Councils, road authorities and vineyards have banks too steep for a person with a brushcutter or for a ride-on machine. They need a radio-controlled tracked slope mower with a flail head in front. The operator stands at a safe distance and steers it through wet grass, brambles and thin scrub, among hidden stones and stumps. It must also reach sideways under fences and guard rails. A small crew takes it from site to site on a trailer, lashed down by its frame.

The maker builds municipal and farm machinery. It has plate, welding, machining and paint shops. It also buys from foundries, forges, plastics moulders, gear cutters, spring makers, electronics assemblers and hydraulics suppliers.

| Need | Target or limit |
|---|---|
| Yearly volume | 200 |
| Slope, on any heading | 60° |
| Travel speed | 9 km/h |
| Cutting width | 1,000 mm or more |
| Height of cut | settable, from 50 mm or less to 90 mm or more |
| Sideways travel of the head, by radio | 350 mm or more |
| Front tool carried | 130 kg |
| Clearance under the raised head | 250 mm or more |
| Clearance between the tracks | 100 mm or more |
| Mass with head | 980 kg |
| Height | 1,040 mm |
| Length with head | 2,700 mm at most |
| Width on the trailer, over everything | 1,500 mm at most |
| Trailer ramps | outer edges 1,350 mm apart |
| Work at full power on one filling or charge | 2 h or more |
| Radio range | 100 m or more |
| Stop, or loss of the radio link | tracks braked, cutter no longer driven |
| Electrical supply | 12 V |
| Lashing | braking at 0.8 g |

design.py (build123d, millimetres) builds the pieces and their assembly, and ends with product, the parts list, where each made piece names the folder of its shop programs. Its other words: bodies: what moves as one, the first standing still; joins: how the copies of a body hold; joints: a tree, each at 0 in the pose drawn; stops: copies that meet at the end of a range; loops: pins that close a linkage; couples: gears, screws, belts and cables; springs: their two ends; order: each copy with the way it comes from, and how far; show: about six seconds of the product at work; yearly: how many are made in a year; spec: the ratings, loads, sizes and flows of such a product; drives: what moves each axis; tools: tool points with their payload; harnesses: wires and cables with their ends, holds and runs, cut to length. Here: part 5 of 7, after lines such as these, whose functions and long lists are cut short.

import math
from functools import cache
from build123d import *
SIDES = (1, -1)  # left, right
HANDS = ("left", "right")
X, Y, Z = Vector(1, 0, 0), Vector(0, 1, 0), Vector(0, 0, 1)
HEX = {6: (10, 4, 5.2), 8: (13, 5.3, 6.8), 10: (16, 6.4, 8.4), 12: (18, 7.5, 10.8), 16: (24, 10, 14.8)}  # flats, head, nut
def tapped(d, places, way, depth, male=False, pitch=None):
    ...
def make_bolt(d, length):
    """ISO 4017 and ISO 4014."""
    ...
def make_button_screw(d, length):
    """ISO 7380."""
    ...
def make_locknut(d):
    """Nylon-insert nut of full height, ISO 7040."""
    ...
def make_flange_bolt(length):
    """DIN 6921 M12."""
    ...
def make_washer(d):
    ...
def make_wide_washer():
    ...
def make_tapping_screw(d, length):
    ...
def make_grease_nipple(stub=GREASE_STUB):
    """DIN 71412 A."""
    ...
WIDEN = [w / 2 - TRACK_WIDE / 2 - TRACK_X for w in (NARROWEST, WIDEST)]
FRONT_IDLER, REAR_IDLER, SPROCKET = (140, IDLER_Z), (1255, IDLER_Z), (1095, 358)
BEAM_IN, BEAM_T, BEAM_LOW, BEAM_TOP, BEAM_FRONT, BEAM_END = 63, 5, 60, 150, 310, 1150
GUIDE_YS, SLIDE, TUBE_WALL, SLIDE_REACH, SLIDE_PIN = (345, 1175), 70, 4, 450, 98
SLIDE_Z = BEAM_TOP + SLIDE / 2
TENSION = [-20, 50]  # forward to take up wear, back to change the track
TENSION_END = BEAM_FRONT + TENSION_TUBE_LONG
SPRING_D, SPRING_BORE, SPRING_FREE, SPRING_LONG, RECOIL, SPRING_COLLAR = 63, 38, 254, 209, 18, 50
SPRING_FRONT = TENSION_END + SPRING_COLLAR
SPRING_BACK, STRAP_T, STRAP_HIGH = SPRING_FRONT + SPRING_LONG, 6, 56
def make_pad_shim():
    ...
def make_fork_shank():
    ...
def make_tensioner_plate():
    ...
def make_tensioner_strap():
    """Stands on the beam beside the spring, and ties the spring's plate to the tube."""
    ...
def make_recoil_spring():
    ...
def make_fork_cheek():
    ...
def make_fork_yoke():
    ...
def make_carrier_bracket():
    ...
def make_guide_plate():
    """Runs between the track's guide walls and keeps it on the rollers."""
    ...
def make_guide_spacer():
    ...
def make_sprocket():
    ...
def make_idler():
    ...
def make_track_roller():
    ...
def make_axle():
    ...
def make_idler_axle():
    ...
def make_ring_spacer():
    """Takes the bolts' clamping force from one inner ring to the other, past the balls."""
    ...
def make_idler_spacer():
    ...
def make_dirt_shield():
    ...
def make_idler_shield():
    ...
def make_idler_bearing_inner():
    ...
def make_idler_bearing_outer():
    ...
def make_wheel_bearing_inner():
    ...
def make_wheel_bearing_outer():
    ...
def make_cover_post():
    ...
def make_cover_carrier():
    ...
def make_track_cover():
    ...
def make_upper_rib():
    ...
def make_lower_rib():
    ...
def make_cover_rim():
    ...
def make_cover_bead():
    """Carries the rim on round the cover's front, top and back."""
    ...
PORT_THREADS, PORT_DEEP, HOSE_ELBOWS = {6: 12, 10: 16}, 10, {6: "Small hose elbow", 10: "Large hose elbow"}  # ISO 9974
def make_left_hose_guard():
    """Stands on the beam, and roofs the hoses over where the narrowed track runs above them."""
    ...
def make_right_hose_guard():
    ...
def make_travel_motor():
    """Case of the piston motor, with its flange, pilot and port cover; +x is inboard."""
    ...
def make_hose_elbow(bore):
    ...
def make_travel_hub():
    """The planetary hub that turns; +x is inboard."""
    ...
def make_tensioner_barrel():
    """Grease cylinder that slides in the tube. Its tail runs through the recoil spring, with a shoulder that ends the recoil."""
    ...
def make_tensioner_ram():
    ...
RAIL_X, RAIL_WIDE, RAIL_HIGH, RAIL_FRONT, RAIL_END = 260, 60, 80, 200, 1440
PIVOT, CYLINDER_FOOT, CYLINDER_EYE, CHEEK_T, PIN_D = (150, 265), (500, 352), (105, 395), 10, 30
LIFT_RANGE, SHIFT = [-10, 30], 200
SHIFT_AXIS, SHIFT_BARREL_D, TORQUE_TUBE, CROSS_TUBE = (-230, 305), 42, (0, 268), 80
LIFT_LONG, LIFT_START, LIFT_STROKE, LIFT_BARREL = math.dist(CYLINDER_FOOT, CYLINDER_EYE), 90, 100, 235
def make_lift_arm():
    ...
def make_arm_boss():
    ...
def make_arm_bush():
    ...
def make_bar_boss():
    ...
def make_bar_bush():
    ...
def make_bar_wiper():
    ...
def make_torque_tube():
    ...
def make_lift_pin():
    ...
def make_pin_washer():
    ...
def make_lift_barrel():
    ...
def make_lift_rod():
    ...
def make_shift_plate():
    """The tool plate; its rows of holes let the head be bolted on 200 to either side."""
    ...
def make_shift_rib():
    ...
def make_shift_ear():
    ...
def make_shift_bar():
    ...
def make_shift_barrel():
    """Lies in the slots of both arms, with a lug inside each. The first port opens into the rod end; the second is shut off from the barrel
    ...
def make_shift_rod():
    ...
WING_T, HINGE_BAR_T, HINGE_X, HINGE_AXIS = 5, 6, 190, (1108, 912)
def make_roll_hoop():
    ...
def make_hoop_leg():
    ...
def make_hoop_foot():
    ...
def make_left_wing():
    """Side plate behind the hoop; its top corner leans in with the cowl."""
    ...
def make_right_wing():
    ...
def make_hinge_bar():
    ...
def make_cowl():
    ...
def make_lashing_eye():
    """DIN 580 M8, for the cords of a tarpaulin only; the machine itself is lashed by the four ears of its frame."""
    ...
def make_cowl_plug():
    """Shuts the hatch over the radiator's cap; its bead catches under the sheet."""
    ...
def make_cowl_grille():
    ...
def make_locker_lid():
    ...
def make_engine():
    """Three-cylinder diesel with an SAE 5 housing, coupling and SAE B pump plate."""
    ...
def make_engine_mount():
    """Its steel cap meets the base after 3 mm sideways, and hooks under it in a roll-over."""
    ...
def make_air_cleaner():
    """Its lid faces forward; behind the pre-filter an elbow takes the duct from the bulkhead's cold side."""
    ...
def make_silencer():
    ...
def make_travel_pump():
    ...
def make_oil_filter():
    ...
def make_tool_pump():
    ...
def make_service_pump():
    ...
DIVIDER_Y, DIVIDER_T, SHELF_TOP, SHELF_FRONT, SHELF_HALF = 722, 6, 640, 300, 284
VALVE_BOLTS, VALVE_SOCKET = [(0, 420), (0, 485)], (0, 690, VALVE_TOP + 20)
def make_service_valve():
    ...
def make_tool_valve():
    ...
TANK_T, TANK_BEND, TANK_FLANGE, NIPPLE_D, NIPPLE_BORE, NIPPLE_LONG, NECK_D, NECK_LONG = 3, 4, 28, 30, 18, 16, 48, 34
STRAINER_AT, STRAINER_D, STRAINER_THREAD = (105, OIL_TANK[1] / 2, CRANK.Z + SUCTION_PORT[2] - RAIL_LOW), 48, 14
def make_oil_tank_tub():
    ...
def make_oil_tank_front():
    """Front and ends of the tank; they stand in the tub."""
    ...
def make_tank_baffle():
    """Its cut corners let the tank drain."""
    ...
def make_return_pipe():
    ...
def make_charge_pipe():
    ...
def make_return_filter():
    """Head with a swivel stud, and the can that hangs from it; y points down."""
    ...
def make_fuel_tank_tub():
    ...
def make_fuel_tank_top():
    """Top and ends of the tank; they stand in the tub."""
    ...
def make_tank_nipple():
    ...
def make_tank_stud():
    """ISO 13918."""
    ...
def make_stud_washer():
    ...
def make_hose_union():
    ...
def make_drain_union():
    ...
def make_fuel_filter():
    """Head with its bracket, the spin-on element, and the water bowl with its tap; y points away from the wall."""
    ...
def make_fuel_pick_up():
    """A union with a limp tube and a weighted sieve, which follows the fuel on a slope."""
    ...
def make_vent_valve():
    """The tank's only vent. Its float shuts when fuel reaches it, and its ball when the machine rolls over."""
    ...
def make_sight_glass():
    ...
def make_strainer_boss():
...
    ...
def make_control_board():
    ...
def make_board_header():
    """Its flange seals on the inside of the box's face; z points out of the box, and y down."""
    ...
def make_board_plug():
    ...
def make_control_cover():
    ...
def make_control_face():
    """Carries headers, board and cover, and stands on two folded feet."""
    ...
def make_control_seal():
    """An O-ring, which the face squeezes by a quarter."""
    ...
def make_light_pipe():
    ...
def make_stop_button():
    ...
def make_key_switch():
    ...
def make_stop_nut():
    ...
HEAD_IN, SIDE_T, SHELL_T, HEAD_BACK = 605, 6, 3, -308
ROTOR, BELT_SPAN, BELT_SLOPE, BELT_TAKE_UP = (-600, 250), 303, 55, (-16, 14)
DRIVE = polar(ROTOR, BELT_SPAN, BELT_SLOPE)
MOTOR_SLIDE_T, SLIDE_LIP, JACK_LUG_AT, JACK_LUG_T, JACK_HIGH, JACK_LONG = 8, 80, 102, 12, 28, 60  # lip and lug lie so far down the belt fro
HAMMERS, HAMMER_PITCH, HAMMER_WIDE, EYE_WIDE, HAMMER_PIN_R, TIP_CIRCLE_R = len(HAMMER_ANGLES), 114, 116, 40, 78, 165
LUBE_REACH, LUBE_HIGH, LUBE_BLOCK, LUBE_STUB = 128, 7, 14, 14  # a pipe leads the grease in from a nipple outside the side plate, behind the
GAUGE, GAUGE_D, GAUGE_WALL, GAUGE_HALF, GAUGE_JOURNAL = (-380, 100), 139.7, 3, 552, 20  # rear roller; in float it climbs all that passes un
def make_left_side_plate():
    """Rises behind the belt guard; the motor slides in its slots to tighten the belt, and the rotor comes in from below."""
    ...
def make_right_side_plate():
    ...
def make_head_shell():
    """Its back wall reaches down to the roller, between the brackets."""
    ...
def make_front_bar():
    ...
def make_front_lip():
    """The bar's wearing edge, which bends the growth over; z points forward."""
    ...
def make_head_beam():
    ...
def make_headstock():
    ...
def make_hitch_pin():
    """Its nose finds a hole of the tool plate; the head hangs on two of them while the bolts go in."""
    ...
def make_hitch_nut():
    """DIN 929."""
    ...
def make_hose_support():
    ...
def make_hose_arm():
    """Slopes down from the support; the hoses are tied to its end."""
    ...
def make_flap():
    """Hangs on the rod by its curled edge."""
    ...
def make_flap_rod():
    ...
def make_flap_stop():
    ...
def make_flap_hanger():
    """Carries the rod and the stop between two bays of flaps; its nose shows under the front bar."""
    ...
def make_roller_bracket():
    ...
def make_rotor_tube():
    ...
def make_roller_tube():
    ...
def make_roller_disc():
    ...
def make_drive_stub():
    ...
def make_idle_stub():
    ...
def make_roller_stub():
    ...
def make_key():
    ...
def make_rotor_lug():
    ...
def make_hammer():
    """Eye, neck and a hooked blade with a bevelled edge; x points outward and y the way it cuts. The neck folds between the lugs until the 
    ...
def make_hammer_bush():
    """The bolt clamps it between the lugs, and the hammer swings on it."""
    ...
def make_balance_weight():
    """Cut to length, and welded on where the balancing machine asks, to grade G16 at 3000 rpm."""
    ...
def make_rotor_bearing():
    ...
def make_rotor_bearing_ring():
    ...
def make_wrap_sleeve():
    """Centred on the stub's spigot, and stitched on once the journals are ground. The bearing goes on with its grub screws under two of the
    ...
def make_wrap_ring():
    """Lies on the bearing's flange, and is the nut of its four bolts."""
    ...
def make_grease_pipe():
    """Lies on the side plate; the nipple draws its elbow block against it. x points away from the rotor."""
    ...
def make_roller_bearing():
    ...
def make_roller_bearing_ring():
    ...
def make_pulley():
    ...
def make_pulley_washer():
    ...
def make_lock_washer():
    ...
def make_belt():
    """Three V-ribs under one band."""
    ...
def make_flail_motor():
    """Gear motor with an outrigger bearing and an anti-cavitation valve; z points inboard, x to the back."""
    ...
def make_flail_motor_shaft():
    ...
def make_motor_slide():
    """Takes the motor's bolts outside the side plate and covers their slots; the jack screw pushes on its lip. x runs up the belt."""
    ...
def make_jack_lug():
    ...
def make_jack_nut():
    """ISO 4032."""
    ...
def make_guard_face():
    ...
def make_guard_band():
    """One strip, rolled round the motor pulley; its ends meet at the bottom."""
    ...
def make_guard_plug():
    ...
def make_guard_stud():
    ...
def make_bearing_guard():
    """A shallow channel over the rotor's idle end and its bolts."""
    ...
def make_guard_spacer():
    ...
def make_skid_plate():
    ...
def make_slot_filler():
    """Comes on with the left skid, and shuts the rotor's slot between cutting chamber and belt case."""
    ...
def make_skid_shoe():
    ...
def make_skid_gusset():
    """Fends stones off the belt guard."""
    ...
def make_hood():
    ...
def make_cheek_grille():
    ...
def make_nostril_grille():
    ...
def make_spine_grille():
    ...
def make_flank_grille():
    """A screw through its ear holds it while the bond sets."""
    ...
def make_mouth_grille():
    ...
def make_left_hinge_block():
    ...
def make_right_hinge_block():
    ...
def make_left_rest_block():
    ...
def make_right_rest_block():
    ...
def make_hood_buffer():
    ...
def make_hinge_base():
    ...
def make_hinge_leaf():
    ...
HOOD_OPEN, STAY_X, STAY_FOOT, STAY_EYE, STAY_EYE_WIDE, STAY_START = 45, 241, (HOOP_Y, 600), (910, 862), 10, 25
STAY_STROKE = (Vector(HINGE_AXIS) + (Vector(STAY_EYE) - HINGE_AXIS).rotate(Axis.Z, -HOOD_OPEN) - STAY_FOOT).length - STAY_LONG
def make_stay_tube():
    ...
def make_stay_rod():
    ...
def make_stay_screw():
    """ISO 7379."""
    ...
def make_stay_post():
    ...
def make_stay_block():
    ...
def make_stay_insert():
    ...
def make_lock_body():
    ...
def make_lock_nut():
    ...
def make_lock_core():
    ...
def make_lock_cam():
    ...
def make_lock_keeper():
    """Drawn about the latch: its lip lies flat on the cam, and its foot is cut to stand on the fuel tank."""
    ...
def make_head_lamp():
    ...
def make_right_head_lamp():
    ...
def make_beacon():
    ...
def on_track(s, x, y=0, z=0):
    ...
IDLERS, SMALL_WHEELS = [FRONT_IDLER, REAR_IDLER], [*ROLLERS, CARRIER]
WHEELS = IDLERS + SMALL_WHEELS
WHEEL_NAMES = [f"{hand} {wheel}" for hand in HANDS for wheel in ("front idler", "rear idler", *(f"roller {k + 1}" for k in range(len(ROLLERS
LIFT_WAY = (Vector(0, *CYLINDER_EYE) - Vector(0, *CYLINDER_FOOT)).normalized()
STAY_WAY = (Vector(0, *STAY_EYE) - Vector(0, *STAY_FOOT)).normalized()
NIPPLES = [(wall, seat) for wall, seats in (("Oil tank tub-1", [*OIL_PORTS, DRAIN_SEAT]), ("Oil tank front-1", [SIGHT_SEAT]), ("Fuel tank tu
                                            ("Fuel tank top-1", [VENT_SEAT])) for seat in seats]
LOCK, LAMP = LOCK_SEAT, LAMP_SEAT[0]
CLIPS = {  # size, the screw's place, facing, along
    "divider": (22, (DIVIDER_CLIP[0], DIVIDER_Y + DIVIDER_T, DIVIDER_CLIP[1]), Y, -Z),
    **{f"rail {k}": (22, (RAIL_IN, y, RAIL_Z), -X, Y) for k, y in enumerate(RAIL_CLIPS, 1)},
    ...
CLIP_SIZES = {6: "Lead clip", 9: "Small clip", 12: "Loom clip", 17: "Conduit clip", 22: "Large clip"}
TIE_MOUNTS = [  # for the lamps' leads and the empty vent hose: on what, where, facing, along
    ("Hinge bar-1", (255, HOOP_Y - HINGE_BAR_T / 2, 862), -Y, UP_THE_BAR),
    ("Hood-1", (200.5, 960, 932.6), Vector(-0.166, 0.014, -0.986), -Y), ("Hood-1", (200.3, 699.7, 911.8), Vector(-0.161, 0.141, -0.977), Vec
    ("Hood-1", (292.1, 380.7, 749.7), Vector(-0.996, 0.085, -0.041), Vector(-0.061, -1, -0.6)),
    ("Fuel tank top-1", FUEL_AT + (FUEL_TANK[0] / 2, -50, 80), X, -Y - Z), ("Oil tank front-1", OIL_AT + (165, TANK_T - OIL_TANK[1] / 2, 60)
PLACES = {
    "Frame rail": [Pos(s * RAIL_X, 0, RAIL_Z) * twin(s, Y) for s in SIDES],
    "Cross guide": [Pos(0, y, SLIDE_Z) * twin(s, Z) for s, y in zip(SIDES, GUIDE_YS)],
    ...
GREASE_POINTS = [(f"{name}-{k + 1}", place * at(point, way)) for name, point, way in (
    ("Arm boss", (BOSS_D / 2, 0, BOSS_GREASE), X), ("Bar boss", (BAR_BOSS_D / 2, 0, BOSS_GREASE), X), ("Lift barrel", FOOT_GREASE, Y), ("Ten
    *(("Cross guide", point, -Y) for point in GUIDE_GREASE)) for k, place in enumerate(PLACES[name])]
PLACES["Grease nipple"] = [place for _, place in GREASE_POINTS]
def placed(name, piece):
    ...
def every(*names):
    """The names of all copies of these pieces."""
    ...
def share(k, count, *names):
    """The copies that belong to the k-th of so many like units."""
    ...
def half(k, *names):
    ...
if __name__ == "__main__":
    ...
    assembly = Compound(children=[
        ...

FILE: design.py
        *placed("Tensioner plate", make_tensioner_plate()),  # Tensioner plate
        *placed("Tensioner strap", make_tensioner_strap()),  # Tensioner strap
        *placed("Recoil spring", make_recoil_spring()),  # Recoil spring
        *placed("Tensioner barrel", make_tensioner_barrel()),  # Tensioner barrel
        *placed("Tensioner ram", make_tensioner_ram()),  # Tensioner ram
        *placed("Tensioner nut", make_locknut(16)),  # Tensioner nut
        *placed("Ram bolt", make_bolt(10, 35)),  # Ram bolt
        *placed("Fork yoke", make_fork_yoke()),  # Fork yoke
        *placed("Fork cheek", make_fork_cheek()),  # Fork cheek
        *placed("Fork shank", make_fork_shank()),  # Fork shank
        *placed("Carrier bracket", make_carrier_bracket()),  # Carrier bracket
        *placed("Guide plate", make_guide_plate()),  # Guide plate
        *placed("Guide spacer", make_guide_spacer()),  # Guide spacer
        *placed("Guide bolt", make_bolt(12, 160)),  # Guide bolt
        *placed("Guide nut", make_locknut(12)),  # Guide nut
        *placed("Idler", make_idler()),  # Idler
        *placed("Idler axle", make_idler_axle()),  # Idler axle
        *placed("Idler spacer", make_idler_spacer()),  # Idler spacer
        *placed("Idler bearing inner", make_idler_bearing_inner()),  # Idler bearing inner
        *placed("Idler bearing outer", make_idler_bearing_outer()),  # Idler bearing outer
        *placed("Idler shield", make_idler_shield()),  # Idler shield
        *placed("Idler washer", make_pin_washer()),  # Idler washer
        *placed("Idler bolt", make_bolt(16, 30)),  # Idler bolt
        *placed("Track roller", make_track_roller()),  # Track roller
        *placed("Axle", make_axle()),  # Axle
        *placed("Ring spacer", make_ring_spacer()),  # Ring spacer
        *placed("Wheel bearing inner", make_wheel_bearing_inner()),  # Wheel bearing inner
        *placed("Wheel bearing outer", make_wheel_bearing_outer()),  # Wheel bearing outer
        *placed("Dirt shield", make_dirt_shield()),  # Dirt shield
        *placed("Axle bolt", make_flange_bolt(20)),  # Axle bolt
        *placed("Left hose guard", make_left_hose_guard()),  # Left hose guard
        *placed("Right hose guard", make_right_hose_guard()),  # Right hose guard
        *placed("Travel motor", make_travel_motor()),  # Travel motor
        *placed("Travel hub", make_travel_hub()),  # Travel hub
        *placed("Motor bolt", make_bolt(10, 25)),  # Motor bolt
        *placed("Small hose elbow", make_hose_elbow(6)),  # Small hose elbow
        *placed("Large hose elbow", make_hose_elbow(10)),  # Large hose elbow
        *placed("Sprocket", make_sprocket()),  # Sprocket
        *placed("Sprocket bolt", make_bolt(10, 35)),  # Sprocket bolt
        *placed("Cover post", make_cover_post()),  # Cover post
        *placed("Cover carrier", make_cover_carrier()),  # Cover carrier
        *placed("Track cover", make_track_cover()),  # Track cover
        *placed("Upper rib", make_upper_rib()),  # Upper rib
        *placed("Lower rib", make_lower_rib()),  # Lower rib
        *placed("Cover rim", make_cover_rim()),  # Cover rim
        *placed("Cover bead", make_cover_bead()),  # Cover bead
        *placed("Cover screw", make_button_screw(8, 12)),  # Cover screw
        *placed("Lift arm", make_lift_arm()),  # Lift arm
        *placed("Arm boss", make_arm_boss()),  # Arm boss
        *placed("Arm bush", make_arm_bush()),  # Arm bush
        *placed("Bar boss", make_bar_boss()),  # Bar boss
        *placed("Bar bush", make_bar_bush()),  # Bar bush
        *placed("Bar wiper", make_bar_wiper()),  # Bar wiper
        *placed("Torque tube", make_torque_tube()),  # Torque tube
        *placed("Lift pin", make_lift_pin()),  # Lift pin
        *placed("Pin washer", make_pin_washer()),  # Pin washer
        *placed("Pin nut", make_locknut(16)),  # Pin nut
        *placed("Pin keeper screw", make_bolt(6, 16)),  # Pin keeper screw
        *placed("Lift barrel", make_lift_barrel()),  # Lift barrel
        *placed("Lift rod", make_lift_rod()),  # Lift rod
        *placed("Grease nipple", make_grease_nipple()),  # Grease nipple
        *placed("Shift plate", make_shift_plate()),  # Shift plate
        *placed("Shift ear", make_shift_ear()),  # Shift ear
        *placed("Shift rib", make_shift_rib()),  # Shift rib
        *placed("Shift bar", make_shift_bar()),  # Shift bar
        *placed("Shift barrel", make_shift_barrel()),  # Shift barrel
        *placed("Shift rod", make_shift_rod()),  # Shift rod
        *placed("Shift lug bolt", make_bolt(10, 25)),  # Shift lug bolt
        *placed("Bar shim", make_pad_shim()),  # Bar shim
        *placed("Bar bolt", make_bolt(16, 35)),  # Bar bolt
        *placed("Shift rod bolt", make_bolt(12, 30)),  # Shift rod bolt
        *placed("Engine", make_engine()),  # Engine
        *placed("Engine mount", make_engine_mount()),  # Engine mount
        *placed("Engine bolt", make_bolt(10, 25)),  # Engine bolt
        *placed("Air cleaner", make_air_cleaner()),  # Air cleaner
        *placed("Silencer", make_silencer()),  # Silencer
        *placed("Manifold bolt", make_bolt(8, 20)),  # Manifold bolt
        *placed("Travel pump", make_travel_pump()),  # Travel pump
        *placed("Oil filter", make_oil_filter()),  # Oil filter
        *placed("Tool pump", make_tool_pump()),  # Tool pump
        *placed("Service pump", make_service_pump()),  # Service pump
        *placed("Travel pump bolt", make_bolt(12, 30)),  # Travel pump bolt
        *placed("Gear pump bolt", make_bolt(10, 25)),  # Gear pump bolt
        *placed("Service valve", make_service_valve()),  # Service valve
        *placed("Tool valve", make_tool_valve()),  # Tool valve
        *placed("Valve bolt", make_bolt(10, 20)),  # Valve bolt
        *placed("Divider", make_divider()),  # Divider
        *placed("Divider web", make_divider_web()),  # Divider web
        *placed("Divider bolt", make_bolt(10, 20)),  # Divider bolt
        *placed("Tank stud", make_tank_stud()),  # Tank stud
        *placed("Stud washer", make_stud_washer()),  # Stud washer
        *placed("Stud nut", make_locknut(8)),  # Stud nut
        *placed("Oil tank tub", make_oil_tank_tub()),  # Oil tank tub
        *placed("Oil tank front", make_oil_tank_front()),  # Oil tank front
        *placed("Fuel tank tub", make_fuel_tank_tub()),  # Fuel tank tub
        *placed("Fuel tank top", make_fuel_tank_top()),  # Fuel tank top
        *placed("Tank nipple", make_tank_nipple()),  # Tank nipple
        *placed("Hose union", make_hose_union()),  # Hose union
        *placed("Drain union", make_drain_union()),  # Drain union
        *placed("Fuel filter", make_fuel_filter()),  # Fuel filter
        *placed("Fuel filter bolt", make_bolt(8, 16)),  # Fuel filter bolt
        *placed("Fuel pick-up", make_fuel_pick_up()),  # Fuel pick-up
        *placed("Vent valve", make_vent_valve()),  # Vent valve
        *placed("Drain plug", make_hose_union()),  # Drain plug
        *placed("Sight glass", make_sight_glass()),  # Sight glass
        *placed("Tank baffle", make_tank_baffle()),  # Tank baffle
        *placed("Return pipe", make_return_pipe()),  # Return pipe
        *placed("Charge pipe", make_charge_pipe()),  # Charge pipe
        *placed("Strainer boss", make_strainer_boss()),  # Strainer boss
        *placed("Strainer", make_strainer()),  # Strainer
        *placed("Return filter", make_return_filter()),  # Return filter
        *placed("Filler riser", make_filler_riser()),  # Filler riser
        *placed("Filler neck", make_filler_neck()),  # Filler neck
        *placed("Filler cap", make_filler_cap()),  # Filler cap
        *placed("Fuel cap", make_fuel_cap()),  # Fuel cap
        *placed("Oil tank bolt", make_bolt(8, 12)),  # Oil tank bolt
        *placed("Fuel tank bolt", make_bolt(6, 10)),  # Fuel tank bolt
        *placed("Radiator", make_radiator()),  # Radiator
        *placed("Radiator bolt", make_bolt(10, 25)),  # Radiator bolt
        *placed("Fan shroud", make_fan_shroud()),  # Fan shroud
        *placed("Fan wheel", make_fan_wheel()),  # Fan wheel
        *placed("Fan bolt", make_bolt(8, 35)),  # Fan bolt
        *placed("Bulkhead", make_bulkhead()),  # Bulkhead
        *placed("Duct spigot", make_duct_spigot()),  # Duct spigot
        *placed("Bulkhead seal", make_bulkhead_seal()),  # Bulkhead seal
        *placed("Bulkhead screw", make_bolt(6, 10)),  # Bulkhead screw
        *placed("Grommet", make_grommet()),  # Grommet
        *placed("Hose post", make_hose_post()),  # Hose post
        *placed("Battery", make_battery()),  # Battery
        *placed("Battery tray", make_battery_tray()),  # Battery tray
        *placed("Battery clamp", make_battery_clamp()),  # Battery clamp
        *placed("Battery bolt", make_bolt(8, 12)),  # Battery bolt
        *placed("Charger", make_charger()),  # Charger
        *placed("Charger bolt", make_bolt(8, 16)),  # Charger bolt
        *placed("Transmitter", make_transmitter()),  # Transmitter
        *placed("Receiver", make_receiver()),  # Receiver
        *placed("Control board", make_control_board()),  # Control board
        *placed("Board header", make_board_header()),  # Board header
        *placed("Header screw", make_tapping_screw(2.9, 9.5)),  # Header screw
        *placed("Board plug", make_board_plug()),  # Board plug
        *placed("Control cover", make_control_cover()),  # Control cover
        *placed("Control face", make_control_face()),  # Control face
        *placed("Control seal", make_control_seal()),  # Control seal
        *placed("Face screw", make_tapping_screw(3.5, 13)),  # Face screw
        *placed("Light pipe", make_light_pipe()),  # Light pipe
        *placed("Shelf washer", make_washer(6)),  # Shelf washer
        *placed("Shelf screw", make_button_screw(6, 12)),  # Shelf screw
        *placed("Stop button", make_stop_button()),  # Stop button
        *placed("Key switch", make_key_switch()),  # Key switch
        *placed("Fuse block", make_fuse_block()),  # Fuse block
        *placed("Pole nut", make_locknut(8)),  # Pole nut
        *placed("Earth stud", make_earth_stud()),  # Earth stud
        *placed("Earth nut", make_locknut(8)),  # Earth nut
        *placed("Tie mount", make_tie_mount()),  # Tie mount
        *placed("Small clip", make_clip(9)),  # Small clip
        *placed("Lead clip", make_clip(6)),  # Lead clip
        *placed("Loom clip", make_clip(12)),  # Loom clip
        *placed("Conduit clip", make_clip(17)),  # Conduit clip
        *placed("Large clip", make_clip(22)),  # Large clip
        *placed("Clip screw", make_bolt(6, 10)),  # Clip screw
        *placed("Stop nut", make_stop_nut()),  # Stop nut
        *placed("Roll hoop", make_roll_hoop()),  # Roll hoop
        *placed("Hoop leg", make_hoop_leg()),  # Hoop leg
        *placed("Hoop foot", make_hoop_foot()),  # Hoop foot
        *placed("Left wing", make_left_wing()),  # Left wing
        *placed("Right wing", make_right_wing()),  # Right wing
        *placed("Hinge bar", make_hinge_bar()),  # Hinge bar
        *placed("Foot bolt", make_bolt(12, 25)),  # Foot bolt
        *placed("Cowl", make_cowl()),  # Cowl
        *placed("Cowl grille", make_cowl_grille()),  # Cowl grille
        *placed("Cowl screw", make_button_screw(8, 12)),  # Cowl screw
        *placed("Lashing eye", make_lashing_eye()),  # Lashing eye
        *placed("Cowl plug", make_cowl_plug()),  # Cowl plug
        *placed("Locker lid", make_locker_lid()),  # Locker lid
        *placed("Lid screw", make_button_screw(8, 12)),  # Lid screw
        *placed("Hood", make_hood()),  # Hood
        *placed("Cheek grille", make_cheek_grille()),  # Cheek grille
        *placed("Nostril grille", make_nostril_grille()),  # Nostril grille
        *placed("Spine grille", make_spine_grille()),  # Spine grille
        *placed("Flank grille", make_flank_grille()),  # Flank grille
        *placed("Grille washer", make_wide_washer()),  # Grille washer
        *placed("Grille screw", make_button_screw(6, 16)),  # Grille screw
        *placed("Grille nut", make_locknut(6)),  # Grille nut
        *placed("Mouth grille", make_mouth_grille()),  # Mouth grille
        *placed("Head lamp", make_head_lamp()),  # Head lamp
        *placed("Right head lamp", make_right_head_lamp()),  # Right head lamp
        *placed("Beacon", make_beacon()),  # Beacon
        *placed("Lock body", make_lock_body()),  # Lock body
        *placed("Lock core", make_lock_core()),  # Lock core
        *placed("Lock cam", make_lock_cam()),  # Lock cam
        *placed("Cam screw", make_button_screw(6, 10)),  # Cam screw
        *placed("Lock nut", make_lock_nut()),  # Lock nut
        *placed("Lock keeper", make_lock_keeper()),  # Lock keeper
        *placed("Left hinge block", make_left_hinge_block()),  # Left hinge block
        *placed("Right hinge block", make_right_hinge_block()),  # Right hinge block
        *placed("Left rest block", make_left_rest_block()),  # Left rest block
        *placed("Right rest block", make_right_rest_block()),  # Right rest block
        *placed("Hinge base", make_hinge_base()),  # Hinge base
        *placed("Hinge leaf", make_hinge_leaf()),  # Hinge leaf
        *placed("Leaf screw", make_tapping_screw(4.8, 16)),  # Leaf screw
        *placed("Hinge bolt", make_bolt(8, 16)),  # Hinge bolt
        *placed("Stay post", make_stay_post()),  # Stay post
        *placed("Stay block", make_stay_block()),  # Stay block
        *placed("Stay insert", make_stay_insert()),  # Stay insert
        *placed("Stay tube", make_stay_tube()),  # Stay tube
        *placed("Stay rod", make_stay_rod()),  # Stay rod
        *placed("Stay screw", make_stay_screw()),  # Stay screw
        *placed("Hood buffer", make_hood_buffer()),  # Hood buffer
        *placed("Head shell", make_head_shell()),  # Head shell
        *placed("Left side plate", make_left_side_plate()),  # Left side plate
        *placed("Right side plate", make_right_side_plate()),  # Right side plate
        *placed("Front bar", make_front_bar()),  # Front bar
        *placed("Front lip", make_front_lip()),  # Front lip
        *placed("Lip screw", make_button_screw(6, 10)),  # Lip screw
        *placed("Head beam", make_head_beam()),  # Head beam
        *placed("Headstock", make_headstock()),  # Headstock
        *placed("Hitch bolt", make_bolt(12, 35)),  # Hitch bolt
        *placed("Hitch nut", make_hitch_nut()),  # Hitch nut
        *placed("Hitch pin", make_hitch_pin()),  # Hitch pin
        *placed("Hose support", make_hose_support()),  # Hose support
        *placed("Support nut", make_locknut(16)),  # Support nut
        *placed("Hose arm", make_hose_arm()),  # Hose arm
        *placed("Flap", make_flap()),  # Flap
        *placed("Flap rod", make_flap_rod()),  # Flap rod
        *placed("Flap rod nut", make_locknut(12)),  # Flap rod nut
        *placed("Flap stop", make_flap_stop()),  # Flap stop
        *placed("Flap hanger", make_flap_hanger()),  # Flap hanger
        *placed("Rotor tube", make_rotor_tube()),  # Rotor tube
        *placed("Drive stub", make_drive_stub()),  # Drive stub
        *placed("Idle stub", make_idle_stub()),  # Idle stub
        *placed("Rotor lug", make_rotor_lug()),  # Rotor lug
        *placed("Balance weight", make_balance_weight()),  # Balance weight
        *placed("Hammer", make_hammer()),  # Hammer
        *placed("Hammer bush", make_hammer_bush()),  # Hammer bush
        *placed("Hammer bolt", make_bolt(16, 90)),  # Hammer bolt
        *placed("Hammer washer", make_washer(16)),  # Hammer washer
        *placed("Hammer nut", make_locknut(16)),  # Hammer nut
        *placed("Rotor bearing", make_rotor_bearing()),  # Rotor bearing
        *placed("Rotor bearing ring", make_rotor_bearing_ring()),  # Rotor bearing ring
        *placed("Rotor bearing bolt", make_bolt(10, 35)),  # Rotor bearing bolt
        *placed("Rotor bearing washer", make_lock_washer()),  # Rotor bearing washer
        *placed("Wrap ring", make_wrap_ring()),  # Wrap ring
        *placed("Wrap sleeve", make_wrap_sleeve()),  # Wrap sleeve
        *placed("Grease pipe", make_grease_pipe()),  # Grease pipe
        *placed("Bearing nipple", make_grease_nipple(LUBE_STUB)),  # Bearing nipple
        *placed("Roller tube", make_roller_tube()),  # Roller tube
        *placed("Roller disc", make_roller_disc()),  # Roller disc
        *placed("Roller stub", make_roller_stub()),  # Roller stub
        *placed("Roller bearing", make_roller_bearing()),  # Roller bearing
        *placed("Roller bearing ring", make_roller_bearing_ring()),  # Roller bearing ring
        *placed("Roller bearing bolt", make_bolt(10, 20)),  # Roller bearing bolt
        *placed("Roller bracket", make_roller_bracket()),  # Roller bracket
        *placed("Bracket bolt", make_bolt(10, 16)),  # Bracket bolt
        *placed("Flail motor", make_flail_motor()),  # Flail motor
        *placed("Flail motor shaft", make_flail_motor_shaft()),  # Flail motor shaft
        *placed("Flail motor bolt", make_bolt(10, 30)),  # Flail motor bolt
        *placed("Motor slide", make_motor_slide()),  # Motor slide
        *placed("Jack lug", make_jack_lug()),  # Jack lug
        *placed("Jack screw", make_bolt(10, JACK_LONG)),  # Jack screw
        *placed("Jack nut", make_jack_nut()),  # Jack nut
        *placed("Key", make_key()),  # Key
        *placed("Pulley", make_pulley()),  # Pulley
        *placed("Pulley washer", make_pulley_washer()),  # Pulley washer
        *placed("Pulley bolt", make_bolt(10, 25)),  # Pulley bolt
        *placed("Lock washer", make_lock_washer()),  # Lock washer
        *placed("Belt", make_belt()),  # Belt
        *placed("Guard face", make_guard_face()),  # Guard face
        *placed("Guard band", make_guard_band()),  # Guard band
        *placed("Guard screw", make_button_screw(8, 12)),  # Guard screw
        *placed("Guard plug", make_guard_plug()),  # Guard plug
        *placed("Guard stud", make_guard_stud()),  # Guard stud
        *placed("Guard face screw", make_button_screw(6, 10)),  # Guard face screw
        *placed("Bearing guard", make_bearing_guard()),  # Bearing guard
        *placed("Guard spacer", make_guard_spacer()),  # Guard spacer
        *placed("Bearing guard screw", make_button_screw(8, 25)),  # Bearing guard screw
        *placed("Blanking washer", make_washer(8)),  # Blanking washer
        *placed("Blanking screw", make_bolt(8, 8)),  # Blanking screw
        *placed("Skid plate", make_skid_plate()),  # Skid plate
        *placed("Skid shoe", make_skid_shoe()),  # Skid shoe
        *placed("Skid gusset", make_skid_gusset()),  # Skid gusset
        *placed("Slot filler", make_slot_filler()),  # Slot filler
        *placed("Skid bolt", make_bolt(10, 25)),  # Skid bolt
        *placed("Skid nut", make_locknut(10)),  # Skid nut
    ])


# ---------------------------------------------------------------- the product
S355, S235, DC01, C45, STAINLESS = "structural steel S355", "mild steel S235", "steel DC01", "steel C45", "stainless steel 304"
WEAR, ALLOY, FREE_CUTTING, IRON, ACETAL = "wear steel 450 HB", "alloy steel 42CrMo4", "free-cutting steel 11SMnPb30", "ductile iron", "acetal (POM)"
GREEN, ORANGE, DARK, BLACK, ZINC = "#5cc41e paint", "#f78a14 paint", "#2b3034 paint", "#141414 paint", "zinc steel"
# 33 L/min through 12 cm3 and 13:1 give 210 rpm at the sprocket: 9 km/h; the low range (18 cm3) gives 790 N m at 250 bar
TRACK_DRIVE = "pilot-shifted two-speed hydraulic track motor 18/12 cm3 with 13:1 planetary gearbox and spring-applied brake"
WIDENER, LIFTER, SHIFTER = "hydraulic cylinder 40/25 with two opposed rods, stroke 200 each", "hydraulic cylinder 40/22, stroke 100", "hydraulic cylinder 32/20, stroke 400"
TENSIONER = "grease cylinder actuator 30/22 with check valve and spring rod, stroke 70"
FLAIL_MOTOR = "hydraulic gear motor 14 cm3 220 bar with outrigger bearing and anti-cavitation valve"
ROTOR_BEARING, ROLLER_BEARING, IDLER_BEARING = "flange ball bearing UCF 206", "flange ball bearing UCFL 204", "deep groove ball bearing 6306 2RS"
FAN, HINGE, LATCH = "reversible brushless fan motor 12 V 200 W with 385 mm wheel and shroud", "steel hinge with 10 mm pin", "quarter-turn cam latch with spring detent"
STAY = "telescopic lid stay with a catch that locks it when out"
ORIGIN, STEEL_DENSITY = [(0, 0, 0)], 0.00785
VALVE_THREADS = tapped(10, [(x, DIVIDER_Y, z) for x, z in VALVE_BOLTS], -Y, 20)
UNION_THREAD = tapped(20, ORIGIN, -Z, 14, True)  # M20 x 1.5, ISO 9974
NECK_THREAD = {"male": False, "d": NECK_D, "pitch": 3, "from": [0, 0, 0], "to": [0, 0, -14]}
BOSS_THREAD = {"male": False, "d": STRAINER_D, "pitch": 2, "from": [0, 0, 0]}
BOSS_STUD = [{**BOSS_THREAD, "male": True, "to": [0, 0, 1 - STRAINER_THREAD]}]
STOP_THREAD = {"male": False, "d": 22, "pitch": 1.5, "from": [0, 0, 0], "to": [0, 0, 6]}
PER_TRACK = len(WHEELS)
WHEEL_COPIES = [copy for k in (0, 1) for copy in half(k, "Idler", "Track roller")]
IDLER_PARTS = {"Axle": "Idler axle", "Ring spacer": "Idler spacer", "Wheel bearing inner": "Idler bearing inner", "Wheel bearing outer": "Idler bearing outer",
               "Dirt shield": "Idler shield", "Axle bolt": "Idler bolt"}


def made(folder, material, finish):
    return {"folder": folder, "material": material, "finish": finish}


def bought(name, grams, finish, threads=(), material=None):
    material = material or {"plastic": "PA6-GF30", "rubber": "rubber", "aluminium": "aluminium", "brass": "brass"}.get(finish.split()[-1], "steel")
    return {"bought": name, "grams": grams, "finish": finish, "material": material, "threads": list(threads)}


def shank_bolt(d, length, thread):
    """Its plain shank spans the whole grip, and the thread begins in the washer."""
    grams = round(make_bolt(d, length).volume * STEEL_DENSITY)
    return bought(f"hexagon bolt ISO 4014 M{d}, {length} long, grade 10.9", grams, ZINC, tapped(d, [Z * (thread - length)], -Z, thread, True))


def locknut(d):
    return bought(f"nylon-insert lock nut ISO 7040 with M{d} thread", round(make_locknut(d).volume * STEEL_DENSITY), ZINC, tapped(d, ORIGIN, Z, HEX[d][2] + 0.3 * d))


def of_wheel(n, *names):
    """The copies in the hub of the n-th wheel; an idler has heavier pieces than a roller."""
    k, place = divmod(n, PER_TRACK)
    if place < len(IDLERS):
        return share(k * len(IDLERS) + place, 2 * len(IDLERS), *(IDLER_PARTS[name] for name in names))
    return share(n - (k + 1) * len(IDLERS), 2 * len(SMALL_WHEELS), *names)


def mounts_on(copy):
    return [name for name, mount in zip(every("Tie mount"), TIE_MOUNTS) if mount[0] == copy]


def clip_copy(name):
    size = CLIPS[name][0]
    return f"{CLIP_SIZES[size]}-{[other for other in CLIPS if CLIPS[other][0] == size].index(name) + 1}"


def clip_screw(name):
    return f"Clip screw-{list(CLIPS).index(name) + 1}"


def nipples_on(*copies):
    return [name for name, point in zip(every("Grease nipple"), GREASE_POINTS) if point[0] in copies]


def ports_in(*walls):
    return [name for name, nipple in zip(every("Tank nipple"), NIPPLES) if nipple[0] in walls]


def joined(how, copies, *others):
    """Each of the copies is joined to each of the others."""
    return [[copy, other, how] for copy in copies for other in others]


def joint(kind, name, on, point, axis, limits=None, moves=None, **more):
    return {"name": name, "type": kind, "on": on, "moves": moves or name, "at": list(point), "axis": list(axis), **({"range": limits} if limits else {}), **more}


PULLEY_PARTS = ("Key", "Pulley", "Pulley washer", "Pulley bolt")
AXLE_PARTS = ("Axle", "Ring spacer", "Wheel bearing inner", "Dirt shield", "Axle bolt")
TRACK_PARTS = ("Track beam", "Track", "Motor plate", "Beam gusset", "Front slide", "Rear slide", "Tensioner tube", "Tensioner plate", "Tensioner strap", "Recoil spring", "Carrier bracket",
               "Guide plate", "Guide spacer", "Guide bolt", "Guide nut", "Travel motor", "Motor bolt", "Cover post", "Cover carrier", "Track cover", "Upper rib", "Lower rib", "Cover rim",
               "Cover bead", "Cover screw", "Widening rod", "Slide bolt", "Slide washer", "Slide nut", "Slide pad", "Pad shim", *HOSE_ELBOWS.values())
BONDED = ("Cheek grille", "Nostril grille", "Spine grille", "Flank grille", "Mouth grille", "Head lamp", "Right head lamp", "Beacon", "Left hinge block", "Right hinge block",
          "Left rest block", "Right rest block", "Stay block")

bodies = {
    "frame": every("Frame rail"),
    "lift": every("Lift arm", "Arm boss", "Arm bush", "Bar boss", "Bar bush", "Bar wiper", "Torque tube", "Shift barrel", "Shift lug bolt") + nipples_on(*every("Arm boss", "Bar boss")),
    "head": every("Shift plate", "Shift ear", "Shift rib", "Shift bar", "Shift rod", "Bar shim", "Bar bolt", "Shift rod bolt", "Hitch pin", "Flap hanger", "Slot filler", "Motor slide", "Jack lug",
                  "Jack screw", "Jack nut", "Head shell", "Left side plate", "Right side plate", "Front bar", "Head beam", "Headstock", "Hitch bolt",
                  "Hose support", "Support nut", "Hose arm", "Flap rod", "Flap rod nut", "Rotor bearing", "Rotor bearing bolt", "Roller bearing", "Roller bearing bolt", "Flail motor",
                  "Flail motor bolt", "Belt", "Guard face", "Guard band", "Guard screw", "Guard plug", "Guard stud", "Guard face screw", "Skid plate", "Skid shoe", "Skid gusset",
                  "Bearing guard", "Guard spacer", "Bearing guard screw", "Blanking washer", "Blanking screw", "Front lip", "Lip screw", "Rotor bearing washer",
                  "Skid bolt", "Skid nut", "Hitch nut", "Flap stop", "Roller bracket", "Bracket bolt", "Wrap ring", "Grease pipe", "Bearing nipple") + half(1, "Screw tab", "Lock washer"),
    "rotor": every("Rotor tube", "Drive stub", "Idle stub", "Rotor lug", "Balance weight", "Hammer bush", "Hammer bolt", "Hammer washer", "Hammer nut",
                   "Rotor bearing ring", "Wrap sleeve") + half(0, *PULLEY_PARTS) + ["Lock washer-1"],
    "flail motor": every("Flail motor shaft") + half(1, *PULLEY_PARTS) + ["Lock washer-2"],
    "rear roller": every("Roller tube", "Roller disc", "Roller stub", "Roller bearing ring"),
    "fan": every("Fan wheel"),
    "hood": every("Hood", *BONDED, "Grille washer", "Grille screw", "Grille nut", "Lock body", "Lock nut", "Hinge leaf", "Leaf screw", "Stay insert") + ["Stay screw-1"] + mounts_on("Hood-1"),
    "stay": every("Stay tube"),
    "stay rod": every("Stay rod"),
    "latch": every("Lock core", "Lock cam", "Cam screw"),
    **{f"hammer {k + 1}": [copy] for k, copy in enumerate(every("Hammer"))},
    **{f"flap {k + 1}": [copy] for k, copy in enumerate(every("Flap"))},
    **{name: [WHEEL_COPIES[n], *of_wheel(n, "Wheel bearing outer")] for n, name in enumerate(WHEEL_NAMES)},
}

joints = [
    joint("hinge", "lift", "frame", (0, *PIVOT), -X, LIFT_RANGE),
    joint("slide", "side shift", "lift", (0, *SHIFT_AXIS), X, [-SHIFT, SHIFT], "head"),
    joint("hinge", "flail motor", "head", (HEAD_IN, *DRIVE), -X),
    joint("hinge", "rotor", "head", (0, *ROTOR), -X),
    joint("hinge", "rear roller", "head", (0, *GAUGE), X),
    joint("hinge", "fan", "frame", (0, RADIATOR_Y - 20, FAN_Z), Y),
    joint("hinge", "hood", "frame", (0, *HINGE_AXIS), -X, [0, HOOD_OPEN], after={"latch": 90}, holds_by=["Stay tube-1", "Stay rod-1"]),
    joint("hinge", "stay", "frame", PLACES["Stay tube"][0].position, X),
    joint("slide", "stay rod", "stay", PLACES["Stay rod"][0].position, STAY_WAY, [0, STAY_STROKE]),
    joint("hinge", "latch", "hood", LOCK.origin, -LOCK.z_dir, [0, 90], holds_by=["Lock body-1", "Lock core-1"]),
    *(joint("hinge", f"hammer {k + 1}", "rotor", place.position, X, slack=True) for k, place in enumerate(PLACES["Hammer"])),
    *(joint("hinge", f"flap {k + 1}", "head", place.position, X, slack=True) for k, place in enumerate(PLACES["Flap"])),
]
couples = [{"follows": "rotor", "drive": "flail motor", "between": every("Pulley"), "belt": "Belt-1"}]
drives = [
    {"joint": "lift", "by": ["Lift barrel-1", "Lift rod-1"], "rated": 3400, "peak": 3800, "speed": 20, "brake": True},
    {"joint": "side shift", "by": every("Shift barrel", "Shift rod"), "rated": 8000, "peak": 8800, "speed": 200, "brake": True},
    {"joint": "flail motor", "by": every("Flail motor", "Flail motor shaft"), "rated": 44, "peak": 49, "speed": 18000},
    {"joint": "fan", "by": every("Fan shroud", "Fan wheel"), "rated": 0.6, "peak": 0.9, "speed": 15000},
]
loops = [{"between": ["stay rod", "hood"], "at": list(PLACES["Stay rod"][0].position), "axis": list(X)}]
stops, springs = [{"joint": "hood", "at": 0, "between": ["Left rest block-1", "Hood buffer-1"]}], []
# Screws in tapped metal go in with medium threadlocker, which is not listed as a join
joins = [
    *joined("weld", every("Cross guide", "Tank cradle", "Rear deck"), *every("Frame rail")),
    *joined("weld", every("Bumper lug"), "Bumper-1"),
    *([collar, guide, "weld"] for collar, guide in zip(every("Guide collar"), 2 * every("Cross guide"))),
    *joined("weld", every("Shift ear", "Shift rib"), "Shift plate-1"),
    *joined("weld", every("Shift rib"), *every("Shift ear")),
    *joined("weld", every("Divider web"), "Divider-1"),
    *joined("weld", every("Belly rib"), "Belly guard-1"),
    *joined("weld", every("Hose post"), "Bearer-2"),
    *joined("snap", every("Grommet", "Duct spigot"), "Bulkhead-1"),
    *joined("snap", every("Cowl plug"), "Cowl-1"),
    *joined("glue", every("Light pipe"), "Control cover-1"),
    *joined("solder", every("Board header"), "Control board-1"),
    *([plug, socket, "snap"] for plug, socket in zip(every("Board plug"), every("Board header"))),
    *joined("weld", every("Earth stud"), "Frame rail-2"),
    *joined("press", every("Stay insert"), "Stay block-1"),  # knurled, and pressed in hot
    *joined("press", every("Bumper cap"), "Bumper-1"),
    *joined("weld", [*half(0, "Screw tab"), "Battery tray-1"], "Rear deck-1"),
    *joined("weld", every("Lift arm"), "Torque tube-1"),
    *([bush, seat, "press"] for bush, seat in zip(every("Arm bush", "Bar bush"), every("Arm boss", "Bar boss"))),
    *([wiper, every("Bar boss")[k // 2], "press"] for k, wiper in enumerate(every("Bar wiper"))),
    *([copy, nipple[0], "weld"] for copy, nipple in zip(every("Tank nipple"), NIPPLES)),
    *joined("weld", every("Fuel tank top"), "Fuel tank tub-1"),
    *joined("weld", every("Filler riser", "Oil tank front", "Strainer boss", "Tank baffle", "Return pipe", "Charge pipe", "Tank stud"), "Oil tank tub-1"),
    *joined("weld", ["Filler neck-1"], "Filler riser-1"),
    *joined("weld", ["Filler neck-2", "Lock keeper-1"], "Fuel tank top-1"),
    *joined("rests", every("Transmitter"), "Charger-1"),
    *joined("weld", every("Hoop leg", "Hoop foot", "Left wing", "Right wing", "Hinge bar", "Stay post"), "Roll hoop-1"),
    *joined("weld", every("Cowl grille"), "Cowl-1"),
    *([copy, mount[0], "glue"] for copy, mount in zip(every("Tie mount"), TIE_MOUNTS)),
    *joined("glue", every(*BONDED), "Hood-1"),  # polyurethane
    *joined("weld", every("Head shell", "Front bar", "Head beam", "Flap stop"), "Left side plate-1", "Right side plate-1"),
    *joined("weld", every("Front bar", "Head beam"), "Head shell-1"),
    *joined("weld", every("Headstock"), "Head beam-1"),
    *joined("weld", every("Hitch nut", "Hitch pin"), "Headstock-1"),
    *joined("weld", every("Guard spacer"), "Bearing guard-1"),
    *joined("weld", every("Flap hanger"), "Head shell-1", "Flap stop-1"),
    *joined("weld", every("Slot filler"), "Skid plate-1"),  # a plug weld
    *joined("weld", [*half(1, "Screw tab"), "Jack lug-1"], "Left side plate-1"),
    *joined("weld", every("Hose arm"), "Hose support-1"),
    *joined("weld", every("Drive stub", "Idle stub", "Rotor lug", "Balance weight"), "Rotor tube-1"),  # between centres
    *([wrap, stub, "weld"] for wrap, stub in zip(every("Wrap sleeve"), every("Drive stub", "Idle stub"))),
    *joined("weld", every("Roller disc"), "Roller tube-1"),
    *([stub, disc, "weld"] for stub, disc in zip(every("Roller stub"), every("Roller disc"))),
    *([ring, stub, "press"] for ring, stub in zip(every("Rotor bearing ring", "Roller bearing ring"), every("Drive stub", "Idle stub", "Roller stub"))),
    *joined("weld", every("Guard face"), "Guard band-1"),
    *joined("snap", every("Guard plug"), "Guard band-1"),
    *joined("weld", every("Skid gusset"), "Skid plate-1", "Skid shoe-1"),
    *(join for n, wheel in enumerate(WHEEL_COPIES) for join in joined("press", of_wheel(n, "Wheel bearing outer"), wheel)),
]

for k, (s, hand) in enumerate(zip(SIDES, HANDS)):
    track, recoil, fork, sprocket, barrel, rod = (f"{hand} {name}" for name in ("track", "recoil", "fork", "sprocket", "lift barrel", "lift rod"))
    first = k * PER_TRACK
    bodies |= {
        track: half(k, *TRACK_PARTS) + [copy for n in range(1, PER_TRACK) for copy in of_wheel(first + n, *AXLE_PARTS)] + half(k, "Idler washer")[2:] + [f"{hand.title()} hose guard-1"],
        recoil: half(k, "Tensioner barrel", "Tensioner nut") + nipples_on(*half(k, "Tensioner barrel")),
        fork: half(k, "Fork yoke", "Fork cheek", "Fork shank", "Tensioner ram", "Ram bolt") + of_wheel(first, *AXLE_PARTS) + half(k, "Idler washer")[:2],
        sprocket: half(k, "Travel hub", "Sprocket", "Sprocket bolt"),
        barrel: half(k, "Lift barrel") + nipples_on(*half(k, "Lift barrel")),
        rod: half(k, "Lift rod") + share(3 * k + 2, 6, "Lift pin", "Pin washer", "Pin nut", "Pin keeper screw"),
    }
    joints += [
        joint("slide", f"{hand} widening", "frame", (0, GUIDE_YS[0], SLIDE_Z), X * s, WIDEN, track),
        joint("slide", recoil, track, on_track(s, 0, TENSION_END, SLIDE_Z), Y, [0, RECOIL]),
        joint("slide", f"{hand} tension", recoil, on_track(s, 0, BEAM_FRONT, SLIDE_Z), Y, TENSION, fork, holds_by=half(k, "Tensioner barrel", "Tensioner ram")),
        joint("hinge", sprocket, track, on_track(s, 0, *SPROCKET), X),
        *(joint("hinge", WHEEL_NAMES[first + n], track if n else fork, on_track(s, 0, *p), X) for n, p in enumerate(WHEELS)),
        joint("hinge", barrel, "frame", (s * RAIL_X, *CYLINDER_FOOT), X),
        joint("slide", rod, barrel, (s * RAIL_X, *CYLINDER_EYE), LIFT_WAY, [-76, LIFT_STROKE - 76]),
    ]
    loops.append({"between": [rod, "lift"], "at": [s * RAIL_X, *CYLINDER_EYE], "axis": list(X)})
    stops += [{"joint": recoil, "at": travel, "between": half(k, name, "Tensioner plate")} for name, travel in (("Tensioner nut", 0), ("Tensioner barrel", RECOIL))]
    springs.append({"copy": f"Recoil spring-{k + 1}", "from": [recoil, list(on_track(s, 0, SPRING_FRONT, SLIDE_Z))], "to": [track, list(on_track(s, 0, SPRING_BACK, SLIDE_Z))]})
    couples += [{"follows": WHEEL_NAMES[n], "drive": sprocket, "between": [WHEEL_COPIES[n], f"Sprocket-{k + 1}"], "belt": f"Track-{k + 1}"} for n in range(first, first + PER_TRACK)]
    drives += [{"joint": sprocket, "by": half(k, "Travel motor", "Travel hub"), "rated": 670, "peak": 790, "speed": 1250, "brake": True},
               {"joint": f"{hand} widening", "by": ["Widening barrel-1", half(k, "Widening rod")[0]], "rated": 25000, "peak": 27500, "speed": 60, "brake": True}]
    joins += [
        *joined("weld", half(k, "Lift cheek", "Bumper lug", "Bearer", "Belly pad", "Clamp pad"), *half(k, "Frame rail")),
        *joined("weld", half(k, "Coupler post"), half(k, "Lift cheek")[0]),
        *joined("weld", half(k, "Motor plate", "Front slide", "Tensioner tube", "Tensioner plate", "Tensioner strap", "Cover post"), *half(k, "Track beam")),
        *joined("weld", half(k, "Front slide", "Carrier bracket"), *half(k, "Tensioner tube")),
        *joined("weld", half(k, "Tensioner strap"), *half(k, "Tensioner tube", "Tensioner plate")),
        *joined("weld", half(k, "Rear slide"), *half(k, "Motor plate")),
        *joined("weld", [f"{hand.title()} hose guard-1"], *half(k, "Track beam")),
        *joined("weld", half(k, "Cover post"), *half(k, "Cover carrier")),
        *joined("weld", half(k, "Fork shank", "Fork cheek"), *half(k, "Fork yoke")),
        *joined("weld", half(k, "Beam gusset"), *half(k, "Track beam", "Motor plate")),
        *joined("weld", half(k, "Upper rib", "Lower rib", "Cover rim", "Cover bead"), *half(k, "Track cover")),  # stitched
        *joined("weld", half(k, "Arm boss", "Bar boss"), *half(k, "Lift arm")),  # on mandrels through both arms
        *joined("weld", [*half(k, "Hoop leg"), f"{hand.title()} wing-1"], *half(k, "Hoop foot")),
        *joined("weld", half(k, "Skid shoe"), *half(k, "Skid plate")),
    ]


# ---------------------------------------------------------------- order of assembly
def put(copies, way=None, travel=100, **more):
    return {"put": [copies] if isinstance(copies, str) else copies, **({"from": list(way), "travel": travel} if way is not None else {}), **more}


def group(name, *steps):
    return {"group": name, "steps": list(steps)}


def axis_of(copy):
    name, _, number = copy.rpartition("-")
    return Plane(PLACES[name][int(number) - 1]).z_dir


def fit(copies, travel=40, way=1):
    """Steps that bring copies in along their own z axes, as screws and nuts come."""
    steps = {}
    for copy in copies:
        steps.setdefault(tuple(round(v, 5) + 0 for v in axis_of(copy) * way), []).append(copy)
    return [put(names, direction, travel) for direction, names in steps.items()]


def clips_on(*names):
    return [*fit(map(clip_copy, names), 20), *fit(map(clip_screw, names), 20)]


def from_sides(name, travel=40):
    return [put(half(k, name), X * s, travel) for k, s in enumerate(SIDES)]


def from_below(name, travel):
    """Nuts that come up inside the head and go outward onto their bolts."""
    return [put(copy, path=[[-travel * s, 0, 0], [0, 0, -300]]) for k, s in enumerate(SIDES) for copy in half(k, name)]


def wheel_group(n):
    rings = zip(of_wheel(n, "Wheel bearing inner"), of_wheel(n, "Wheel bearing outer"))
    return group(WHEEL_NAMES[n], put(WHEEL_COPIES[n]), put(of_wheel(n, "Ring spacer"), X, 110), *(put(list(pair), axis_of(pair[0]), 20) for pair in rings), *fit(of_wheel(n, "Dirt shield"), 20, -1))


def track_groups(k, s, hand):
    def own(*names):
        return half(k, *names)

    front, rear, *rollers, carrier = ("@" + name for name in WHEEL_NAMES[k * PER_TRACK:(k + 1) * PER_TRACK])
    return [
        group(f"{hand} fork", put(own("Fork yoke")), put(own("Fork cheek"), -Y), put(own("Fork shank"), Y), put(own("Tensioner barrel", "Tensioner ram"), Y, 250),
              *fit(own("Ram bolt")), put(front, -Y, 150), put(own("Idler axle")[0], -X * s, 150), *fit(own("Idler washer")[:2]), *fit(own("Idler bolt")[:2])),
        group(f"{hand} cover", put(own("Track cover")), put(own("Upper rib", "Lower rib", "Cover rim", "Cover bead"), X * s, 30)),
        group(f"{hand} track unit", put(own("Track beam")), put(own("Tensioner tube"), Z), put(own("Tensioner plate"), Z), put(own("Tensioner strap"), Z), put(own("Front slide", "Carrier bracket"), Z),
              put(own("Motor plate"), -X * s), put(own("Beam gusset"), X * s, 150), put(own("Rear slide"), -X * s), put(f"{hand.title()} hose guard-1", Z),
              put(own("Cover post"), X * s), put(own("Cover carrier"), X * s),
              *(put(wheel, -Z, 120) for wheel in rollers), put(rear, Y, 150), put(carrier, Z), put(own("Idler axle", "Axle")[1:], -X * s, 150),
              *fit(own("Idler washer")[2:]), *fit(own("Idler bolt", "Axle bolt")[2:]),
              put(own("Guide plate"), -Z), put(own("Guide spacer"), -Z), *fit(own("Guide bolt"), 200), *fit(own("Guide nut")),
              put(own("Recoil spring"), path=[[0, 0, 60], [-150 * s, 0, 0]]), put(f"@{hand} fork", -Y, 700), *fit(own("Tensioner nut"), 72), *fit(nipples_on(*own("Tensioner barrel"))),
              put(own("Liner plate"), -X * s, 200), put(own("Guide liner"), -X * s, 200), *fit(own("Liner shim", "Pad shim"), 20), *fit(own("Slide pad"), 20, -1),
              put(own("Travel motor", "Travel hub"), X * s, 220), *fit(own("Motor bolt", *HOSE_ELBOWS.values())), put(own("Sprocket"), X * s, 130), *fit(own("Sprocket bolt"))),
    ]


def pinned(numbers):
    return [step for name, travel, way in (("Lift pin", 120, -1), ("Pin washer", 36, 1), ("Pin nut", 30, 1), ("Pin keeper screw", 20, 1))
            for step in fit([f"{name}-{n}" for n in numbers], travel, way)]


order = [
    # the welded frame
    put("Cross guide-1"), put(every("Frame rail"), Z), put(["Cross guide-2", "Tank cradle-1"], -Z), put(every("Lift cheek", "Bumper lug"), Z), put("Bumper-1", Y),
    put(every("Bearer", "Rear deck"), Z), put([*half(0, "Screw tab"), "Battery tray-1", "Hose post-1"], Z), *from_sides("Coupler post"), *fit(every("Guide collar", "Belly pad", "Earth stud", "Bumper cap")),
    put(every("Clamp pad"), -Z), put(half(0, "Hose clamp"), -Z),
    # undercarriage
    *(wheel_group(n) for n in range(2 * PER_TRACK)),
    *(step for k, (s, hand) in enumerate(zip(SIDES, HANDS)) for step in track_groups(k, s, hand)),
    *(put([f"Widening barrel-{k + 1}", *every("Widening rod")[k::2]], X, 950) for k in (0, 1)),
    *fit(every("Barrel bolt", "Check valve") + nipples_on(*every("Cross guide"))), *fit(every("Banjo bolt"), 70),
    *(put(f"@{hand} track unit", X * s, 400) for s, hand in zip(SIDES, HANDS)), *fit(every("Slide bolt"), 110), *fit(every("Slide washer")), *fit(every("Slide nut", "Liner screw")),
    # lift and side shift
    group("tool plate", put("Shift plate-1"), put(every("Shift rib"), Y), put(every("Shift ear"), Y)),
    group("lift", put("Torque tube-1"), *from_sides("Lift arm"), *fit(every("Arm boss", "Bar boss"), 70), *fit(every("Arm bush", "Bar bush"), 70),
          *fit(every("Bar wiper") + nipples_on(*every("Arm boss", "Bar boss")), 20),
          put(every("Shift barrel", "Shift rod"), -Y), *fit(every("Shift lug bolt")), put(every("Shift bar"), X, 800), put("@tool plate", -Y, 120),
          put(every("Bar shim"), Y, 60), *fit(every("Bar bolt", "Shift rod bolt"))),
    put("@lift", -Y, 200), *(put(half(k, "Lift barrel", "Lift rod"), Z) for k in (0, 1)), *pinned(range(1, 7)), *fit(nipples_on(*every("Lift barrel")), 20),
    # power unit
    group("radiator", put("Radiator-1"), put("Bulkhead-1", Y), *fit(every("Bulkhead screw", "Duct spigot")), *clips_on("loom", "earth", "starter", "switches")),
    put("@radiator", Z, 150), *fit(every("Radiator bolt")), *clips_on("rail 1", "rail 2", "feed"),
    put(every("Fan shroud", "Fan wheel"), -Y), *fit(every("Fan bolt")), *fit(every("Engine mount")),
    group("engine", put("Engine-1"), put("Travel pump-1", -Y), *fit(every("Travel pump bolt")), put("Tool pump-1", -Y), *fit(half(0, "Gear pump bolt")),
          put("Service pump-1", -Y), *fit(half(1, "Gear pump bolt")), *fit(every("Oil filter"))),
    put("@engine", Z, 800), *fit(every("Engine bolt")), *fit(every("Earth nut"), 20),
    put(half(1, "Hose clamp"), -Z), *fit(every("Clamp washer")), *fit(every("Clamp bolt")),
    group("oil tank", put("Oil tank tub-1"), put(every("Tank baffle", "Return pipe", "Charge pipe"), -Y, 130), put("Oil tank front-1", -Y, 130),
          *fit(ports_in("Oil tank tub-1", "Oil tank front-1") + every("Filler riser", "Strainer boss", "Tank stud")), put("Filler neck-1", Z),
          *fit(["Hose union-1", "Hose union-2", "Drain plug-1", *every("Drain union", "Strainer", "Return filter", "Sight glass")], 130), *fit(mounts_on("Oil tank front-1"))),
    put("@oil tank", Z, 400), *fit(every("Oil tank bolt")),
    group("divider", put("Divider-1"), put(every("Divider web"), Y), put(every("Service valve", "Tool valve"), -Y), *fit(every("Valve bolt")), *clips_on("divider", "valve"),
          put("Fuel filter-1", Y), *fit(every("Fuel filter bolt"), 20)),
    put("@divider", Z, 500), *(put(copy, path=[[0, 0, 40], [0, 50, 0], [-120 * s, 0, 0], [0, 0, 600]]) for copy, s in zip(every("Divider bolt"), SIDES)),
    *fit(every("Stud washer")), *fit(every("Stud nut")), *fit(every("Quick coupler"), 30), *fit(every("Coupler elbow", "Coupler nipple"), 25),
    group("fuel tank", put("Fuel tank tub-1"), put("Fuel tank top-1", Z, 200), *fit(ports_in("Fuel tank tub-1", "Fuel tank top-1")), put(["Filler neck-2", "Lock keeper-1"], Z),
          *fit(["Hose union-3", "Drain plug-2", *every("Fuel pick-up", "Vent valve")], 310), *fit(mounts_on("Fuel tank top-1"))),
    put("@fuel tank", Z), *fit(every("Fuel tank bolt")), *fit(every("Filler cap", "Fuel cap", "Hood buffer")),
    # electrics
    group("board", put("Control board-1"), put(every("Board header"), Z), put("Control face-1", Y), *fit(every("Header screw"))),
    group("controller", put("Control cover-1"), put("Control seal-1", Y), put("@board", Y, 120), *fit(every("Face screw", "Light pipe"))),
    put("@controller", path=[[0, 0, 20], [0, 30, 0], [0, 0, 300]]), put("Receiver-1", Z),
    *fit(every("Shelf washer")), *fit(every("Shelf screw")), *fit(every("Board plug"), 22),
    put(every("Battery", "Charger"), Z), put(every("Battery clamp"), Z, 220), *fit(every("Battery bolt", "Charger bolt")), put(["Transmitter-1", "Fuse block-1"], Z), *fit(["Pole nut-1"]),
    group("belly guard", put("Belly guard-1"), put(every("Belly rib"), Z, 160)), put("@belly guard", -Z, 160), *fit(every("Belly screw"), 20),
    # bodywork
    group("roll bar", put("Roll hoop-1"), put(every("Hoop leg", "Hinge bar", "Stay post"), -Y), put(every("Hoop foot"), -Z), put(every("Left wing", "Right wing"), Y),
          *fit(mounts_on("Hinge bar-1")), *clips_on("foot")),
    put("@roll bar", Z, 700), *fit(every("Foot bolt")), *clips_on("return"),
    put("Air cleaner-1", path=[[0, 0, 30], [0, -65, 0], [0, 0, 400]]), put("Silencer-1", path=[[0, 0, 80], [0, -40, 0], [0, 0, 400]]),
    *(put(half(k, "Manifold bolt"), path=[[0, 0, 24], [s * 300, 0, 0]]) for k, s in enumerate(SIDES)),
    group("hood", put("Hood-1"), *fit(["Cheek grille-1", *every("Nostril grille", "Spine grille", "Head lamp", "Right head lamp", "Beacon")]), *fit(["Cheek grille-2"], way=-1),
          *(put(copy, -X * s) for copy, s in zip(every("Flank grille"), SIDES)), *fit(every("Grille washer")), *fit(every("Grille screw")), *fit(every("Grille nut")),
          put("Mouth grille-1", Y), put(every("Left hinge block", "Right hinge block", "Stay block"), -Z),
          put("Left rest block-1", -X), put("Right rest block-1", X), put(every("Lock body", "Lock core"), LOCK.z_dir), *fit(every("Lock nut"), 40, -1),
          *(put(half(k, "Hinge base", "Hinge leaf"), -Z) for k in (0, 1)), *fit(every("Leaf screw")), *fit(mounts_on("Hood-1") + every("Stay insert")),
          put(every("Stay tube", "Stay rod"), -X), *fit(["Stay screw-1"])),
    put("@hood", path=[[0, -40, 0], [0, 0, 600]]), *fit(every("Hinge bolt")), put("Stay screw-2", path=[[-24, 0, 0], [0, 50, 0], [0, 0, 600]]),
    *(put(copy, path=[list(-12 * LOCK.z_dir), [-85, 0, -10], [0, 290, 0], [0, 0, -190], [-250, 0, 0]]) for copy in every("Lock cam", "Cam screw")),  # in reach with the hood on its stay
    *fit(every("Grommet"), 20), put("Bulkhead seal-1", Z, 500),
    group("cowl", put("Cowl-1"), put("Cowl grille-1", Y), *fit(every("Stop button", "Key switch"), 60), *fit(every("Stop nut"), 60)),
    *fit(["Pole nut-2"]), put("@cowl", Y, 400), *fit(every("Cowl screw", "Lashing eye", "Cowl plug"), 20), put("Locker lid-1", Y), *fit(every("Lid screw")),
    # the endless tracks are levered on with the idlers run back, and then tensioned
    put(every("Track"), in_place="wound"), *(put(f"@{hand} cover", X * s) for s, hand in zip(SIDES, HANDS)), *fit(every("Cover screw")),
    # flail head
    *(group(f"hammer {k}", put(f"Hammer-{k}"), put(f"Hammer bush-{k}", X, 50)) for k in range(1, HAMMERS + 1)),
